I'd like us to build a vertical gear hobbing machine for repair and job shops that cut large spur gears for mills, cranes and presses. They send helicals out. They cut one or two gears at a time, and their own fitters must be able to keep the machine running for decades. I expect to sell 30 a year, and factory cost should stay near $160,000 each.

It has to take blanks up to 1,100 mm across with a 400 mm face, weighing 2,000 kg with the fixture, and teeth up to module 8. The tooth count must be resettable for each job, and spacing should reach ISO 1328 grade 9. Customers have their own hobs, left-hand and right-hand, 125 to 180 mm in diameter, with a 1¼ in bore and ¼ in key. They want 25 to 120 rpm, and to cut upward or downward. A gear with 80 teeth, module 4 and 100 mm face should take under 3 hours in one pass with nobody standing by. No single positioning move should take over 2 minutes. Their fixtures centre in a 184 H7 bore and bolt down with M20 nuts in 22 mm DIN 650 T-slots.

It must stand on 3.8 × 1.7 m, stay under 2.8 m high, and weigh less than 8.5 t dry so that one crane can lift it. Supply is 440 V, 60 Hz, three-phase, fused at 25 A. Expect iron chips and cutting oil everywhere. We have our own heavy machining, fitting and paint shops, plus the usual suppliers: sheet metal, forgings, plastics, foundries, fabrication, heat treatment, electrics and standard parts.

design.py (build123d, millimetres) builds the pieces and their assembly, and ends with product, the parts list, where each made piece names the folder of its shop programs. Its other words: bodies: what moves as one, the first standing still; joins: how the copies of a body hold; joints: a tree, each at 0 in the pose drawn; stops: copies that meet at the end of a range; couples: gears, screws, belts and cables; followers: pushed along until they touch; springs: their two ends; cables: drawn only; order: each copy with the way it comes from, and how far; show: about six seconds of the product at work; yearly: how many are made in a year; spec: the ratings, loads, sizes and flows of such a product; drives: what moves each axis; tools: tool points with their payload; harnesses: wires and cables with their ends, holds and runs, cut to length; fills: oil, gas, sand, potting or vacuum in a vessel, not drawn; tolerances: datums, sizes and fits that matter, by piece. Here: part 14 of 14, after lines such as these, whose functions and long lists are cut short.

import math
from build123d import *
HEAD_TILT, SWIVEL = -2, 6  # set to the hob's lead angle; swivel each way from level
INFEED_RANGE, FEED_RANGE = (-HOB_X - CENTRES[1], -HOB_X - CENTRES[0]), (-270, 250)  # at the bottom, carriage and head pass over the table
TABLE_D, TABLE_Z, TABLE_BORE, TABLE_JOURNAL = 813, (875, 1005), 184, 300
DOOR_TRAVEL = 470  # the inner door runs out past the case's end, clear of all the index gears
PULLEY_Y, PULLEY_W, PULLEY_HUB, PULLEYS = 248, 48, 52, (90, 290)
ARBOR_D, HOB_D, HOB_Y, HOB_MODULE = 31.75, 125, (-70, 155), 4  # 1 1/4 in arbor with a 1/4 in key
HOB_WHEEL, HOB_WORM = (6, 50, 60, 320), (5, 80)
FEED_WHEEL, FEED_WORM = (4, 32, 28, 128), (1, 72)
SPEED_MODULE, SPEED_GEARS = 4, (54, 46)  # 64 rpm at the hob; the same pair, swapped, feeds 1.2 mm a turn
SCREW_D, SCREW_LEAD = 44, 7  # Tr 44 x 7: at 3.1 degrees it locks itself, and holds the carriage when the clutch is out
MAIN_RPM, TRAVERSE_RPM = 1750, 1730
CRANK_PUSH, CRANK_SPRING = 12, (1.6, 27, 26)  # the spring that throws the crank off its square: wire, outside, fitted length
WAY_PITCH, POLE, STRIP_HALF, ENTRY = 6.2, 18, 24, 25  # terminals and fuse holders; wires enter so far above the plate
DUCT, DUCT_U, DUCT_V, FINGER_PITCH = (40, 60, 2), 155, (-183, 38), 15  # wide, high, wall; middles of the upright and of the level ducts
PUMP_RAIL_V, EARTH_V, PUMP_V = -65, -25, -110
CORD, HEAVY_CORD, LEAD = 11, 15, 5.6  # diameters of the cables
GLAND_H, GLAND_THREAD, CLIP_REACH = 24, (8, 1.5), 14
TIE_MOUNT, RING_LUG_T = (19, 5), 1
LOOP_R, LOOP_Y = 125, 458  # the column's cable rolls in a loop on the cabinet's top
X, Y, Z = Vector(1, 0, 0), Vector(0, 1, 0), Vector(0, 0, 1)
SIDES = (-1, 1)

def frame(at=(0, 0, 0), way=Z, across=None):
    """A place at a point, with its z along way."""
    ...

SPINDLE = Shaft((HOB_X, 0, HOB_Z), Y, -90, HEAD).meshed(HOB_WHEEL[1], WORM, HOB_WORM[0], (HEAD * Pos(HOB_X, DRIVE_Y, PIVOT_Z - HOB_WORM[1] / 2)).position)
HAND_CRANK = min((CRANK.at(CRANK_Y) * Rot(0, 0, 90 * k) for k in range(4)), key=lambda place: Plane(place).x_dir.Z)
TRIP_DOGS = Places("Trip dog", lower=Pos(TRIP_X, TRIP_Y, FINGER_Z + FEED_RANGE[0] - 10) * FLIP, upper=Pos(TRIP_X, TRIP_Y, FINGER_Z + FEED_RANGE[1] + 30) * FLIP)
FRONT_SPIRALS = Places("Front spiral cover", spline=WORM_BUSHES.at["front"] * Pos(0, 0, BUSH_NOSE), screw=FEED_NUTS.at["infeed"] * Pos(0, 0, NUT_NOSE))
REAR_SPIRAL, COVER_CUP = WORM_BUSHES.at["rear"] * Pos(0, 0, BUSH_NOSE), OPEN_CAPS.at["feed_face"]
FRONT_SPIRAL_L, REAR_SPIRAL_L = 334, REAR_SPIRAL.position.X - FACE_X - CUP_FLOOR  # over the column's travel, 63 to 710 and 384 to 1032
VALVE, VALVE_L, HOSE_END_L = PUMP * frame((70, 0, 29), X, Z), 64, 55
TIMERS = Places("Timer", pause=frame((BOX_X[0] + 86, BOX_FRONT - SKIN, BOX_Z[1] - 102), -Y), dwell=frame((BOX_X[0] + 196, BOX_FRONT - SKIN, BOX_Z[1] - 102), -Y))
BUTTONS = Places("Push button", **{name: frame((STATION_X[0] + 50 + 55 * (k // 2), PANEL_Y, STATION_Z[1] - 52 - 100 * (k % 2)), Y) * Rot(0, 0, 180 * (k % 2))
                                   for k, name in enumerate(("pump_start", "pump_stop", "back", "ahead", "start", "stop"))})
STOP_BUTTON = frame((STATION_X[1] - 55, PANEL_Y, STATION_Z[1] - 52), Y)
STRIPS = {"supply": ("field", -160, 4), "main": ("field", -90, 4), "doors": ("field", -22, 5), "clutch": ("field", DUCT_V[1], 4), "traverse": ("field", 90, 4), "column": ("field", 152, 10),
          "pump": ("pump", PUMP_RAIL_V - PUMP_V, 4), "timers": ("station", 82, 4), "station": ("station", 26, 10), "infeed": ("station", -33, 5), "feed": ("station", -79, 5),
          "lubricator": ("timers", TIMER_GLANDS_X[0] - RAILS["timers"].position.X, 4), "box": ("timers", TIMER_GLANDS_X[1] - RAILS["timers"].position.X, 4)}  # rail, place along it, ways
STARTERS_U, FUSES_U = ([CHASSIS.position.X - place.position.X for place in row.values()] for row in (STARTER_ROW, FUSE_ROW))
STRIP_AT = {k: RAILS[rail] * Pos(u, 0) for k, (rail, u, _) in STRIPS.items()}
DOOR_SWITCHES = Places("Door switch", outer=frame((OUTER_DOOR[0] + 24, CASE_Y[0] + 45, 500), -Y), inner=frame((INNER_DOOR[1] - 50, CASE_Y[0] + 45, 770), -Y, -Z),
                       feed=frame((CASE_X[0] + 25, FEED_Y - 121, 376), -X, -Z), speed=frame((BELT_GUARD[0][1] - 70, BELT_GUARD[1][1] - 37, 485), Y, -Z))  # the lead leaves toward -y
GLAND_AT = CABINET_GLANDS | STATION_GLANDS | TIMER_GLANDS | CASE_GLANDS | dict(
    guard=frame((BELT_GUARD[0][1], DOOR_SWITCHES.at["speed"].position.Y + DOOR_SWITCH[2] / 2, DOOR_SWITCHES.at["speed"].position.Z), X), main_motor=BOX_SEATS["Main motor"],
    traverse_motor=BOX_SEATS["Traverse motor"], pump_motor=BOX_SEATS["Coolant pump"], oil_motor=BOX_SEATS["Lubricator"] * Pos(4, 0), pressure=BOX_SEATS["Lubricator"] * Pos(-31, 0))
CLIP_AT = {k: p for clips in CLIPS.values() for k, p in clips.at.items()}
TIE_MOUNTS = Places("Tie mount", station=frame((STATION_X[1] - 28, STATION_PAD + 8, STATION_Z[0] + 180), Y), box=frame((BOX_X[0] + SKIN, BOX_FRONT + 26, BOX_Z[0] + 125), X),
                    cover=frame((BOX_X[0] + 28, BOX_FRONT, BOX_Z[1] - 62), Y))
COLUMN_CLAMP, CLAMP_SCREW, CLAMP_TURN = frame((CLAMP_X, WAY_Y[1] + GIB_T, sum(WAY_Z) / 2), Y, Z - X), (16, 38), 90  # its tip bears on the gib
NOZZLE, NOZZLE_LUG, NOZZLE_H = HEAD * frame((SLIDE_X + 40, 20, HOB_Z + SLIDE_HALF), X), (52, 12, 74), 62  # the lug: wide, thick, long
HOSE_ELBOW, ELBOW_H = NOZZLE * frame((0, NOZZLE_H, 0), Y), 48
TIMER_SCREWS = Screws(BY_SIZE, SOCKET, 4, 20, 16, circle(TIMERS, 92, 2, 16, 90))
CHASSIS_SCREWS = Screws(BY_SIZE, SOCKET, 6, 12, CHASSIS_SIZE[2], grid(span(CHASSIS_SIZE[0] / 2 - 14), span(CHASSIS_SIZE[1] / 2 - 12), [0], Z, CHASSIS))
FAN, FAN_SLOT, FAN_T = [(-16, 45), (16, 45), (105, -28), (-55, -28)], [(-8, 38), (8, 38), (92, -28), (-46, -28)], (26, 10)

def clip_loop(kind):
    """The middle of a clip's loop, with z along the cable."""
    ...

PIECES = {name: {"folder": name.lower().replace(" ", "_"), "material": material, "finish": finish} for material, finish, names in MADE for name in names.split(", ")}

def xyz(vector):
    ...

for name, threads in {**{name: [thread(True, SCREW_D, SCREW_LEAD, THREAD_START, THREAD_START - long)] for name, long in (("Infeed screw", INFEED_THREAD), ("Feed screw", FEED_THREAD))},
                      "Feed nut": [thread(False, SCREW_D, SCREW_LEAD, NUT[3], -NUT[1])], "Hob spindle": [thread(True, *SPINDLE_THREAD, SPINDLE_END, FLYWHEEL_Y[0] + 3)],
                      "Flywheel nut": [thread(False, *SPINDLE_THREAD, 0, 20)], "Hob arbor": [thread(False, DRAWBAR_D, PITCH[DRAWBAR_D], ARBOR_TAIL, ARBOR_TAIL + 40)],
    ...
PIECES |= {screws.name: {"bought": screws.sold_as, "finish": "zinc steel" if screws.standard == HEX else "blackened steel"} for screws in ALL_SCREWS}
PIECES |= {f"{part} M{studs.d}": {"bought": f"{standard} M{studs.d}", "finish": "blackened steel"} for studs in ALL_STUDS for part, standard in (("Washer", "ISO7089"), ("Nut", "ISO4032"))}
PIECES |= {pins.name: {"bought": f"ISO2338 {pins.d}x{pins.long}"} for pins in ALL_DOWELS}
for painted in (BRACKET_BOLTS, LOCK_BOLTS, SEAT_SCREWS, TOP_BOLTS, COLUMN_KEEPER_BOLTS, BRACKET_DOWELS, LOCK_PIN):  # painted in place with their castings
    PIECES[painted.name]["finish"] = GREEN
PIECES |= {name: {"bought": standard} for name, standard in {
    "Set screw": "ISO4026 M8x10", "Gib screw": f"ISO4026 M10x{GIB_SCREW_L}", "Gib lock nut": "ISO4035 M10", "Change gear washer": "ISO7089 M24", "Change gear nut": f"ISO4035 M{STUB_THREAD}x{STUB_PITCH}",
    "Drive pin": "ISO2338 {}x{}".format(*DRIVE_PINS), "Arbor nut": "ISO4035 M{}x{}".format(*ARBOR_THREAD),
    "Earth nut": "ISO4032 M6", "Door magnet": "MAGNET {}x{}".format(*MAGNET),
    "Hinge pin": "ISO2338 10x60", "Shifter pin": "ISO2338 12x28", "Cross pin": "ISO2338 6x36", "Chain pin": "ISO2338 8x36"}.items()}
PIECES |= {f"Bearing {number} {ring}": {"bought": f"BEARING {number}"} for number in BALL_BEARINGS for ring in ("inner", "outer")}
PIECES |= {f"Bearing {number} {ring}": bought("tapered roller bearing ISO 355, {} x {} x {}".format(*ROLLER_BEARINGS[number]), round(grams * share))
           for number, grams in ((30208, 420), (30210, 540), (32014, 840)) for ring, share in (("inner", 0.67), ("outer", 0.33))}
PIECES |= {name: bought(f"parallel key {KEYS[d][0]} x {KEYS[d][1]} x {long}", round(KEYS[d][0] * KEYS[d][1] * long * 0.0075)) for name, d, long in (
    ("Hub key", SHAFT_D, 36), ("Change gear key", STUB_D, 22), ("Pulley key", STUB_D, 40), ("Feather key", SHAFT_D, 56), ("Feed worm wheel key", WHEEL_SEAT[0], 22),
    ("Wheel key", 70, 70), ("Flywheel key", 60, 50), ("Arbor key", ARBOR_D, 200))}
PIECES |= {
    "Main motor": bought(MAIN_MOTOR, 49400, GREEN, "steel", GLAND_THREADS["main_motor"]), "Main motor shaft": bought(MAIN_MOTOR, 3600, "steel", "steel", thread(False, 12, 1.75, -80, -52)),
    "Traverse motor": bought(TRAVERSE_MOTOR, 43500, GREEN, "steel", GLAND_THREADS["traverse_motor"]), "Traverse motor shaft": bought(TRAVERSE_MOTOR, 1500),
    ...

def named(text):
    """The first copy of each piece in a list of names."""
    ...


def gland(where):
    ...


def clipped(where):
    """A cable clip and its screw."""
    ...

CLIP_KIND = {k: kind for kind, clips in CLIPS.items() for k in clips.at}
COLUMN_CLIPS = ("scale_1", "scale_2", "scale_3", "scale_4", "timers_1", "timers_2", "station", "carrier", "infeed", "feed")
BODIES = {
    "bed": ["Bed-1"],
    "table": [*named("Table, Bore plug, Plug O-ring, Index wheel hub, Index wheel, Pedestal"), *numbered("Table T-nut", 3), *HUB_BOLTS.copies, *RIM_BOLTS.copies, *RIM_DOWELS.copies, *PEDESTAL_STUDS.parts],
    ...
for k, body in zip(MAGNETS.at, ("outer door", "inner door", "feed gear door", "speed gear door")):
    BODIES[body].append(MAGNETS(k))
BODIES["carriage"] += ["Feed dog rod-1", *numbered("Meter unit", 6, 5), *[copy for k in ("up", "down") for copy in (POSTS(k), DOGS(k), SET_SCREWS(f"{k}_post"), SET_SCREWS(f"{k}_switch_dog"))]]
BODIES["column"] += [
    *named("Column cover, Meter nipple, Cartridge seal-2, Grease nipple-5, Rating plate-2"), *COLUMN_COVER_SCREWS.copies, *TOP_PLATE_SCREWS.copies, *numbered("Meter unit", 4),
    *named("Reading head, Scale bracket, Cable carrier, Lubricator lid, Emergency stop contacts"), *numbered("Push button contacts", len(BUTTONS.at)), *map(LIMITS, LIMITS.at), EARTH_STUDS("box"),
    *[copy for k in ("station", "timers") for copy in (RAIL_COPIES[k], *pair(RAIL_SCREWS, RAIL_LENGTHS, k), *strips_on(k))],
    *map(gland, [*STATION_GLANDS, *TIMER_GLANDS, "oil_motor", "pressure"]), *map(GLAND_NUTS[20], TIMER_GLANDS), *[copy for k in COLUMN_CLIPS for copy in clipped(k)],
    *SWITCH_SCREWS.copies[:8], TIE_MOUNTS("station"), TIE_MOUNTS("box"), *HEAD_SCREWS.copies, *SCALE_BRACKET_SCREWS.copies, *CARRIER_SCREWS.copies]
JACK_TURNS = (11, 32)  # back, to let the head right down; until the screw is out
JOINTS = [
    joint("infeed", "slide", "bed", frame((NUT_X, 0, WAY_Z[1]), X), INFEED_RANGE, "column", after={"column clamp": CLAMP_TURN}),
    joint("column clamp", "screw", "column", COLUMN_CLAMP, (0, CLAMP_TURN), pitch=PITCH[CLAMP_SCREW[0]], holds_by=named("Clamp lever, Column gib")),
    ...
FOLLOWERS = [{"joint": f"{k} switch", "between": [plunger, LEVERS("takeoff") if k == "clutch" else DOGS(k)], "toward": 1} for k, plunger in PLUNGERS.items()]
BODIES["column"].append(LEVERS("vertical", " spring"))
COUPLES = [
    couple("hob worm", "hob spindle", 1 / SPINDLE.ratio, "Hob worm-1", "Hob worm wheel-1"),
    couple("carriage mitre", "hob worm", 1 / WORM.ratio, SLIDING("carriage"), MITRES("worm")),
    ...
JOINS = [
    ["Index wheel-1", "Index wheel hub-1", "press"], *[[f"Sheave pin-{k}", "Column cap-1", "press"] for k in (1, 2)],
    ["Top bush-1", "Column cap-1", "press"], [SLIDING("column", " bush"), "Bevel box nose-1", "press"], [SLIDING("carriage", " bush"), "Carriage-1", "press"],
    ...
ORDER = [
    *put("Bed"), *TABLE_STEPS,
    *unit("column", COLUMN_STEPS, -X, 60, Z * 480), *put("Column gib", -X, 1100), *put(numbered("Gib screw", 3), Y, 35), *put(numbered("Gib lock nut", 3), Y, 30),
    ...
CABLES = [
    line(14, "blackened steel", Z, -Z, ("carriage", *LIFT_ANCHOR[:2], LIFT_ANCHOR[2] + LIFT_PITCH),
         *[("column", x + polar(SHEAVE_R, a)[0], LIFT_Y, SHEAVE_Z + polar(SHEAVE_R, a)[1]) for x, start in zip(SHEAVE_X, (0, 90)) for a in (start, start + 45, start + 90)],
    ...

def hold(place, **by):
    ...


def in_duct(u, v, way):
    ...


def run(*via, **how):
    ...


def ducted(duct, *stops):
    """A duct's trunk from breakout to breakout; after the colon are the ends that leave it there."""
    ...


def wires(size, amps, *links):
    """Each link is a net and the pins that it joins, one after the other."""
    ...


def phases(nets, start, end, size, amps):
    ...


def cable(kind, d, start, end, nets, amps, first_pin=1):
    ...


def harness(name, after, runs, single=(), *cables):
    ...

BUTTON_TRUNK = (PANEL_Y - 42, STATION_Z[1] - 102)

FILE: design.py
HOLDS = {
    **{f"{k}_gland": hold(place * Pos(0, 0, GLAND_H / 2), by=gland(k)) for k, place in GLAND_AT.items()},
    **{f"{k}_clip": hold(place * clip_loop(CLIP_KIND[k]), by=clipped(k)[0]) for k, place in CLIP_AT.items()},
    **{f"{k}_tie": hold(place * frame((0, 0, TIE_MOUNT[1] + 4), Y), tie=TIE_MOUNTS(k)) for k, place in TIE_MOUNTS.at.items()},
    # breakouts
    **{f"at_{k}": in_duct(DUCT_U, v, Y) for k, (rail, v, _) in STRIPS.items() if rail == "field"},
    **{f"upper_{k + 1}": in_duct(u, DUCT_V[1], X) for k, u in enumerate((75, 35, -10, -70))},
    **{f"lower_{k + 1}": in_duct(u, DUCT_V[0], X) for k, u in enumerate(STARTERS_U[::-1])},
    **{f"left_{k + 1}": in_duct(-DUCT_U, v, Y) for k, v in enumerate((DUCT_V[1], EARTH_V, PUMP_V))},
    **{f"over_{k}": hold(STRIP_AT[k] * frame((0, STRIP_HALF + 30, 14), X)) for k in ("station", "infeed", "feed", "lubricator", "box")},
    **{f"panel_{k + 1}": hold(frame((place.position.X, *BUTTON_TRUNK), X)) for k, place in enumerate((STOP_BUTTON, *[BUTTONS.at[k] for k in ("start", "back", "pump_start")]))},
    "over_pause": hold(TIMERS.at["pause"] * frame((-25, 70, -40), X)),
    "index_join": hold(GLAND_AT["index_room"] * Pos(0, 0, -70)), "foot_join": hold(frame((-2300, 60, 190), (X + Y).normalized())), "doors_join": hold(GLAND_AT["doors"] * Pos(0, 0, 90)),
    **{f"{k}_join": hold(CLIP_AT[k] * clip_loop("Bundle") * Pos(0, 0, 60 * s)) for k, s in zip(("infeed", "feed"), SIDES)},
}
CONTROL, EARTH, TWIN, QUAD, OIL_CORD = "0.75 mm2 red", "4 mm2 green-yellow", "2x0.5 cable", "4x0.5 cable", "4G1 yellow rubber cable"
LAST_CLIP = clipped(COLUMN_CLIPS[-1])[1]
HARNESSES = [
    harness("Cabinet", CHASSIS_SCREWS.copies[0], [
        *ducted("Right", "at_supply: supply", "at_main: main", "at_doors: doors", "at_clutch: clutch", "at_traverse: traverse", HOLDS["at_column"]["at"], "column"),
        *ducted("Upper", "at_clutch", "upper_1: control_fuses main_line main_coil", "upper_2: traverse_fuses", "upper_3: main_fuses traverse_line traverse_coil",
                "upper_4: isolator pump_line pump_coil", "left_1"),
        *ducted("Lower", "at_supply", in_duct(DUCT_U, DUCT_V[0], X)["at"], "lower_1: main_motor main_trip", "lower_2: traverse_motor traverse_trip", "lower_3: pump_motor pump_trip"),
        *ducted("Left", "left_1: transformer", "left_2: earth", "left_3: pump"), run("left_3", 0, (-1105, 342, 215), (-1085, 402, 208), "cabinet_stud", dressed=True)],
        phases("L1 L2 L3", "supply", "isolator", 6, 17) + phases("1L1 1L2 1L3", "main_fuses", "main_line", 4, 13) + phases("U1 V1 W1", "main_motor", "main", 4, 13)
        + phases("2L1 2L2 2L3", "traverse_fuses", "traverse_line", 1.5, 3.7) + phases("U2 V2 W2", "traverse_motor", "traverse", 1.5, 3.4)
        + phases("2L1 2L2 2L3", "traverse_line", "pump_line", 1.5, 0.3) + phases("U3 V3 W3", "pump_motor", "pump", 1.5, 0.3) + phases("3L1 3L2", "control_fuses", "transformer", 1.5, 0.4)
        + wires("6 mm2 green-yellow", 0, "PE supply.4 earth.1", "PE earth.8 cabinet_stud.1") + wires(EARTH, 0, "PE earth.2 main.4")
        + wires("1.5 mm2 green-yellow", 0, "PE earth.3 traverse.4", "PE earth.4 pump.4", "PE earth.5 column.3", "PE earth.7 transformer.3", "N>PE transformer.4 earth.6")
        + wires("0.75 mm2 white", 1, "N transformer.4 pump_coil.2 traverse_coil.2 main_coil.2 column.2")
        + wires(CONTROL, 1, "115V column.1 transformer.5 main_trip.1")
        + wires(CONTROL, 0.2, "TRIP1 main_trip.2 traverse_trip.1", "TRIP2 traverse_trip.2 pump_trip.1", "COOL pump_trip.2 doors.1", "SHUT doors.5 column.4",
                "READY column.5 main_coil.3", "RUN main_coil.4 column.6 main_coil.1", "AHEAD column.7 clutch.1", "AHEAD2 clutch.2 traverse_coil.1", "BACK column.8 clutch.3",
                "BACK2 clutch.4 traverse_coil.3", "PUMP_READY column.9 pump_coil.3", "PUMP_RUN pump_coil.4 column.10 pump_coil.1")),
    harness("Door earth", CHASSIS_SCREWS.copies[0], [run("hinge_stud", 250, (-1530, 470, 430), "door_stud")], wires(f"{EARTH} flex", 0, "PE hinge_stud.1 door_stud.1")),
    harness("Bed earth", CHASSIS_SCREWS.copies[0], [run("outside_stud", 135, (-945, 315, 530), "bed_screw")], wires("6 mm2 green-yellow", 0, "PE outside_stud.1 bed_screw.1")),
    harness("Supply", LAST_CLIP, [run("supply_field", 61, "supply_gland", 615, (-1665, 380, 250), (-1690, 500, 215), (-1700, 590, 70), "mains")], [],
            cable("4G6 rubber cable", HEAVY_CORD, "supply_field", "mains", "L1 L2 L3 PE", 17)),
    harness("Main motor", LAST_CLIP, [run("main_field", 61, "main_gland", 440, (-1665, 365, 320), (-1770, 432, 230), "main_clip", 380, (-2060, 438, 300), "main_motor_gland", 114, "main_motor_board")], [],
            cable("4G4 rubber cable", HEAVY_CORD, "main_field", "main_motor_board", "U1 V1 W1 PE", 13)),
    harness("Traverse motor", LAST_CLIP, [run("traverse_field", 61, "traverse_gland", 335, (-1700, 300, 555), "traverse_2_clip", 100, "traverse_1_clip", 805, (-1770, 250, 1000), (-1830, 230, 1170), (-1870, 170, 1238),
                                              (-1885, 120, 1255), (-1895, 50, 1235), (-1915, -20, 1175), "traverse_motor_gland", 94, "traverse_motor_board")], [],
            cable("4G2.5 rubber cable", HEAVY_CORD, "traverse_field", "traverse_motor_board", "U2 V2 W2 PE", 3.4)),
    harness("Coolant pump", LAST_CLIP, [run("pump_field", 61, "pump_gland", 380, (-780, 408, 316), "pump_motor_gland", 74, "pump_motor_board")], [],
            cable("4G1.5 rubber cable", CORD, "pump_field", "pump_motor_board", "U3 V3 W3 PE", 0.3)),
    harness("Clutch switch", LAST_CLIP, [run("clutch_field", 63, "clutch_gland", 265, (-1660, 308, 490), "clutch_1_clip", 205, (-1730, 290, 705), "clutch_2_clip",
                                             385, (-1790, 232, 890), (-1880, 160, 903), "clutch_switch")], [],
            cable(QUAD, LEAD, "clutch_field", "clutch_switch", "AHEAD AHEAD2 BACK BACK2", 0.2)),
    harness("Door switches", LAST_CLIP, [
        run("doors_field", 63, "doors_gland", 81, "doors_join", 310, (-1750, 360, 290), "plinth_2_clip", 190, "plinth_1_clip", 265, (-2125, 365, 185), (-2168, 310, 155), "foot_gland", 245, "foot_join", 395, "foot_clip",
            360, (-2400, -540, 190), "index_room_gland", 85, "index_join", 170, "inner_3_clip", 355, (-2385, -566, 735), "inner_2_clip", 330, "inner_1_clip", 195, "inner_door"),
        run("doors_join", 280, "guard_gland", 52, "speed_door"), run("foot_join", 255, (-2415, -25, 225), "feed_room_gland", 120, (-2443, -54, 367), "feed_door"), run("index_join", 160, "outer_door")], [],
        *[cable(TWIN, LEAD, "doors_field", f"{k}_door", nets, 0.2, pin + 1) for pin, (k, nets) in enumerate(zip(DOOR_SWITCHES.at, ("COOL DOOR1", "DOOR1 DOOR2", "DOOR2 DOOR3", "DOOR3 SHUT")))]),
    harness("Column", LAST_CLIP, [
        run("column_field", 61, "column_gland", 260, (-1640, 397, 620), "cabinet_clip", 190, "loop_clip", 780, (-1110, LOOP_Y, 657), (-988, LOOP_Y, 782), (-1110, LOOP_Y, 907), "carrier_clip",
            445, (-1385, 452, 960), (-1320, 425, 1030), (-1210, 378, 1060), "station_clip", 114, "station_gland", 70, "station_field")], [],
        cable("12G0.75 robot cable", CORD, "column_field", "station_field", "115V N PE SHUT READY RUN AHEAD BACK PUMP_READY PUMP_RUN", 1)),
    harness("Infeed limits", LAST_CLIP, [run("infeed_field", 72, "infeed_gland", 210, "infeed_clip", 62, "infeed_join", 160, "in_switch"), run("infeed_join", 160, "out_switch")], [],
            cable(QUAD, LEAD, "infeed_field", "in_switch", "NOT_LOW NOT_IN", 0.2), cable(QUAD, LEAD, "infeed_field", "out_switch", "NOT_IN BETWEEN NOT_HIGH NOT_OUT", 0.2, 2)),
    harness("Feed limits", LAST_CLIP, [run("feed_field", 72, "feed_gland", 555, (-1000, 350, 1165), (-850, 260, 1260), "feed_clip", 62, "feed_join", 205, (-825, 325, 1617), "up_switch"),
                                       run("feed_join", 260, (-845, 320, 1647), "down_switch")], [],
            cable(QUAD, LEAD, "feed_field", "down_switch", "NOT_LOW SAFE", 0.2), cable(QUAD, LEAD, "feed_field", "up_switch", "SAFE NOT_HIGH BETWEEN CLEAR", 0.2, 2)),
    harness("Scale", LAST_CLIP, [run("reading_head", 160, (-1110, 362, 692), "scale_1_clip", 305, "scale_2_clip", 250, "scale_3_clip", 310, "scale_4_clip", 175, (-1345, 346, 1665), "readout_socket")], [],
            {"kind": "8x0.14 screened cable", "d": LEAD, "from": "reading_head", "to": "readout_socket", "amps": 0.1}),
    harness("Station", LAST_CLIP, [
        run("timers", 70, "over_station", 65, "over_infeed", 53, "over_feed", 53, "station_tie", 95, (-1022, 370, 1470), "panel_1", 70, "panel_2", 60, "panel_3", 60, "panel_4"),
        *[run(f"over_{k}", 29, k) for k in ("station", "infeed", "feed")], run("over_station", 195, (-1202, 352, 1460), "readout_gland", 41, "readout", cover="sleeve"),
        *[run(f"panel_{k}", 32, button) for k, button in zip((4, 4, 3, 3, 2, 2, 1), (*BUTTONS.at, "emergency"))]],
        wires(CONTROL, 0.2, "SHUT station.4 emergency.1", "SAFE feed.2 emergency.2 pump_stop.1", "NOT_LOW feed.1 infeed.1", "NOT_HIGH feed.3 infeed.4", "NOT_IN infeed.2 ahead.1",
              "NOT_OUT infeed.5 back.1", "BETWEEN infeed.3 feed.4", "CLEAR feed.5 stop.1", "READY stop.2 start.1 station.5", "RUN start.2 station.6 timers.1",
              "AHEAD ahead.2 station.7", "BACK back.2 station.8", "PUMP_READY pump_stop.2 pump_start.1 station.9", "PUMP_RUN pump_start.2 station.10")
        + wires(CONTROL, 0.2, "115V station.1 readout.1") + wires("0.75 mm2 white", 0.3, "N readout.2 station.2 timers.2") + wires("0.75 mm2 green-yellow", 0, "PE readout.3 station.3 timers.3")),
    harness("Timer feed", LAST_CLIP, [run("timers_field", 70, "timers_gland", 270, (-1255, 358, 1160), (-1325, 315, 1142), "timers_2_clip", 555, "timers_1_clip", 420, (-1315, -300, 1420), (-1236, -314, 1432),
                                          (-1120, -328, 1442), "box_gland", 69, "box_field")], [], cable("3G1.5 rubber cable", CORD, "timers_field", "box_field", "RUN N PE", 0.3)),
    harness("Timers", TIMER_SCREWS.copies[0], [
        run("box_stud", 75, "over_box", 170, "over_lubricator", 145, (-1280, -385, 1615), "box_tie", 160, (-1272, -415, 1700), "cover_tie", 60, "over_pause", 165, (-1125, -380, 1795), "dwell"),
        run("over_box", 30, "box"), run("over_lubricator", 29, "lubricator"), run("over_pause", 55, "pause"), run("over_pause", 56, "cover_stud")],
        wires(f"{CONTROL} flex", 0.3, "RUN box.1 pause.3 dwell.3", "WAIT dwell.4 pause.1", "OIL pause.4 lubricator.1", "PRESSURE lubricator.4 dwell.1")
        + wires("0.75 mm2 white flex", 0.3, "N box.2 lubricator.2 pause.2 dwell.2") + wires("1.5 mm2 green-yellow flex", 0, "PE box_stud.1 box.3 lubricator.3 cover_stud.1")),
    harness("Lubricator", LAST_CLIP, [run("lubricator_field", 68, "lubricator_gland", 375, (-1180, -372, 1385), (-1142, -395, 1270), "oil_motor_gland", 62, "oil_motor_board")], [],
            cable(OIL_CORD, CORD, "lubricator_field", "oil_motor_board", "OIL N PE PRESSURE", 0.3)),
    harness("Pressure switch", LAST_CLIP, [run("pressure_board", 62, "pressure_gland", 270, (-1096, -416, 1275), (-1141, -412, 1338), "pressure_switch")], [],
            cable(OIL_CORD, CORD, "pressure_board", "pressure_switch", "OIL PRESSURE", 0.1)),  # the board bridges like nets
]


HOB_RPM = MAIN_RPM * PULLEYS[0] / PULLEYS[1] * SPEED_GEARS[0] / SPEED_GEARS[1] * HOB_WORM[0] / HOB_WHEEL[1]
RAPID = round(TRAVERSE_RPM / FEED_WHEEL[1] * SCREW_LEAD / 60, 1)
THRUST, CUTTING_FORCE = 36000, 12000  # 8.3 N m through chain (0.97), worm 32:1 (0.58), gears (0.97) and screw (0.3); 780 N m at the hob's teeth
product = {
    "name": "Vertical gear hobbing machine, 48 in",
    "yearly": 30,
    "pieces": PIECES,
    "bodies": BODIES,
    "joins": JOINS,
    # The dowels' holes are reamed through both pieces: the rim once it is shrunk on, the bracket once the backlash is set, the head's caps once their bores are in line.
    "tolerances": {"together": [["Index wheel", "Index wheel hub"], ["Worm bracket", "Bed"], ["Main bearing", "Hob head"], ["Wheel cover", "Hob head"]]},
    "joints": JOINTS,
    # The limit switches cut the motors 14 mm before the dogs are met; a dog slips on its rod under the screw's full thrust
    "stops": [{"joint": "feed", "at": at, "between": ["Trip finger-1", TRIP_DOGS(k)]} for at, k in zip(FEED_RANGE, TRIP_DOGS.at)]
    + [{"joint": "column clamp", "at": CLAMP_TURN, "between": named("Clamp lever, Clamp stop")}],
    "couples": COUPLES,
    "springs": [{"copy": "Crank spring-1", "from": ["crank shaft", xyz((HAND_CRANK * Pos(0, 0, -CRANK_SPRING[2])).position)], "to": ["hand crank", xyz(HAND_CRANK.position)]}]
    + [{"copy": copy, "from": ["column", xyz(place.position)], "to": ["bed", xyz((place * Pos(0, 0, long)).position)]}
       for copy, place, long in (("Rear spiral cover-1", REAR_SPIRAL, REAR_SPIRAL_L), *[(FRONT_SPIRALS(k), place, FRONT_SPIRAL_L) for k, place in FRONT_SPIRALS.at.items()])],
    "followers": FOLLOWERS,
    "drives": [
        {"joint": "hob spindle", "by": named("Main motor, Main motor shaft"), "rated": 780, "peak": 1550, "speed": round(6 * HOB_RPM), "brake": False},
        {"joint": "feed", "by": named("Traverse motor, Traverse motor shaft"), "rated": THRUST, "peak": 70000, "speed": RAPID, "brake": False},
        {"joint": "infeed", "by": named("Traverse motor, Traverse motor shaft"), "rated": THRUST, "peak": 70000, "speed": RAPID, "brake": False, "with": "feed"},
    ],
    "tools": [{"on": "Table-1", "at": [0, 0, TABLE_Z[1]], "payload_kg": 2500}, {"on": "Hob arbor-1", "at": xyz(SPINDLE.at(sum(HOB_Y) / 2).position), "payload_kg": 40}],
    "fills": [{"in": "Bed-1", "of": "cutting oil", "litres": 110}, {"in": "Gear case-1", "of": "mineral oil", "litres": 40}],
    "cables": CABLES,
    "harnesses": HARNESSES,
    "order": ORDER,
    "show": [
        {"move": {"column clamp": CLAMP_TURN}, "seconds": 0.2},
        {"move": {"infeed": 120, "feed": 60}, "seconds": 1},
        {"move": {"column clamp": 0}, "seconds": 0.2},
        {"move": {"hob spindle": 2880, "feed": -130}, "seconds": 3, "steady": True},
        {"move": {"column clamp": CLAMP_TURN}, "seconds": 0.2},
        {"move": {"infeed": -300, "feed": 140}, "seconds": 1},
        {"move": {"isolator": -90, "cabinet latch": 90}, "seconds": 0.2},
        {"move": {"swivel screw": JACK_TURNS[0] * 360, "swivel": -SWIVEL - HEAD_TILT, "inner door": -DOOR_TRAVEL, "cabinet door": 100, "timer box cover": -100}, "seconds": 1},
    ],
    "spec": {
        "size": [3330, None, None],
        "grams": 7710000,
        "volts": 440, "watts": 9200,
        "loads": [{"on": "Hob arbor-1", "newtons": CUTTING_FORCE, "way": [0, 0, 1], "at": xyz(SPINDLE.at(sum(HOB_Y) / 2).position)}, {"on": "Table-1", "newtons": 25000, "way": [0, 0, -1]}],
        "work": [{"drive": axis, "by": "motor", "out": axis, "travel": high - low, "newtons": CUTTING_FORCE, "rated": THRUST} for axis, (low, high) in (("feed", FEED_RANGE), ("infeed", INFEED_RANGE))],
        "flows": [  # 1 bar is the lines' rating; the pump gives 25 L/min at 0.3 bar
            {"of": "cutting oil", "bar": 1, "in": xyz((VALVE * Pos(0, 0, -8)).position), "out": xyz((VALVE * Pos(0, 0, VALVE_L + HOSE_END_L - 4)).position),
             "open": {"coolant valve": 0}, "shut": {"coolant valve": 90}, "bore": 16},
            {"of": "cutting oil", "bar": 1, "in": xyz((HOSE_ELBOW * Pos(-HOSE_END_L, 0, ELBOW_H)).position), "out": xyz((NOZZLE * Pos(20, FAN[-1][1] + 4, 0)).position), "bore": 8}],
        "mates": [["Table-1", "T-slot 22"], ["Hob spindle-1", "MT5 socket"]],
    },
}
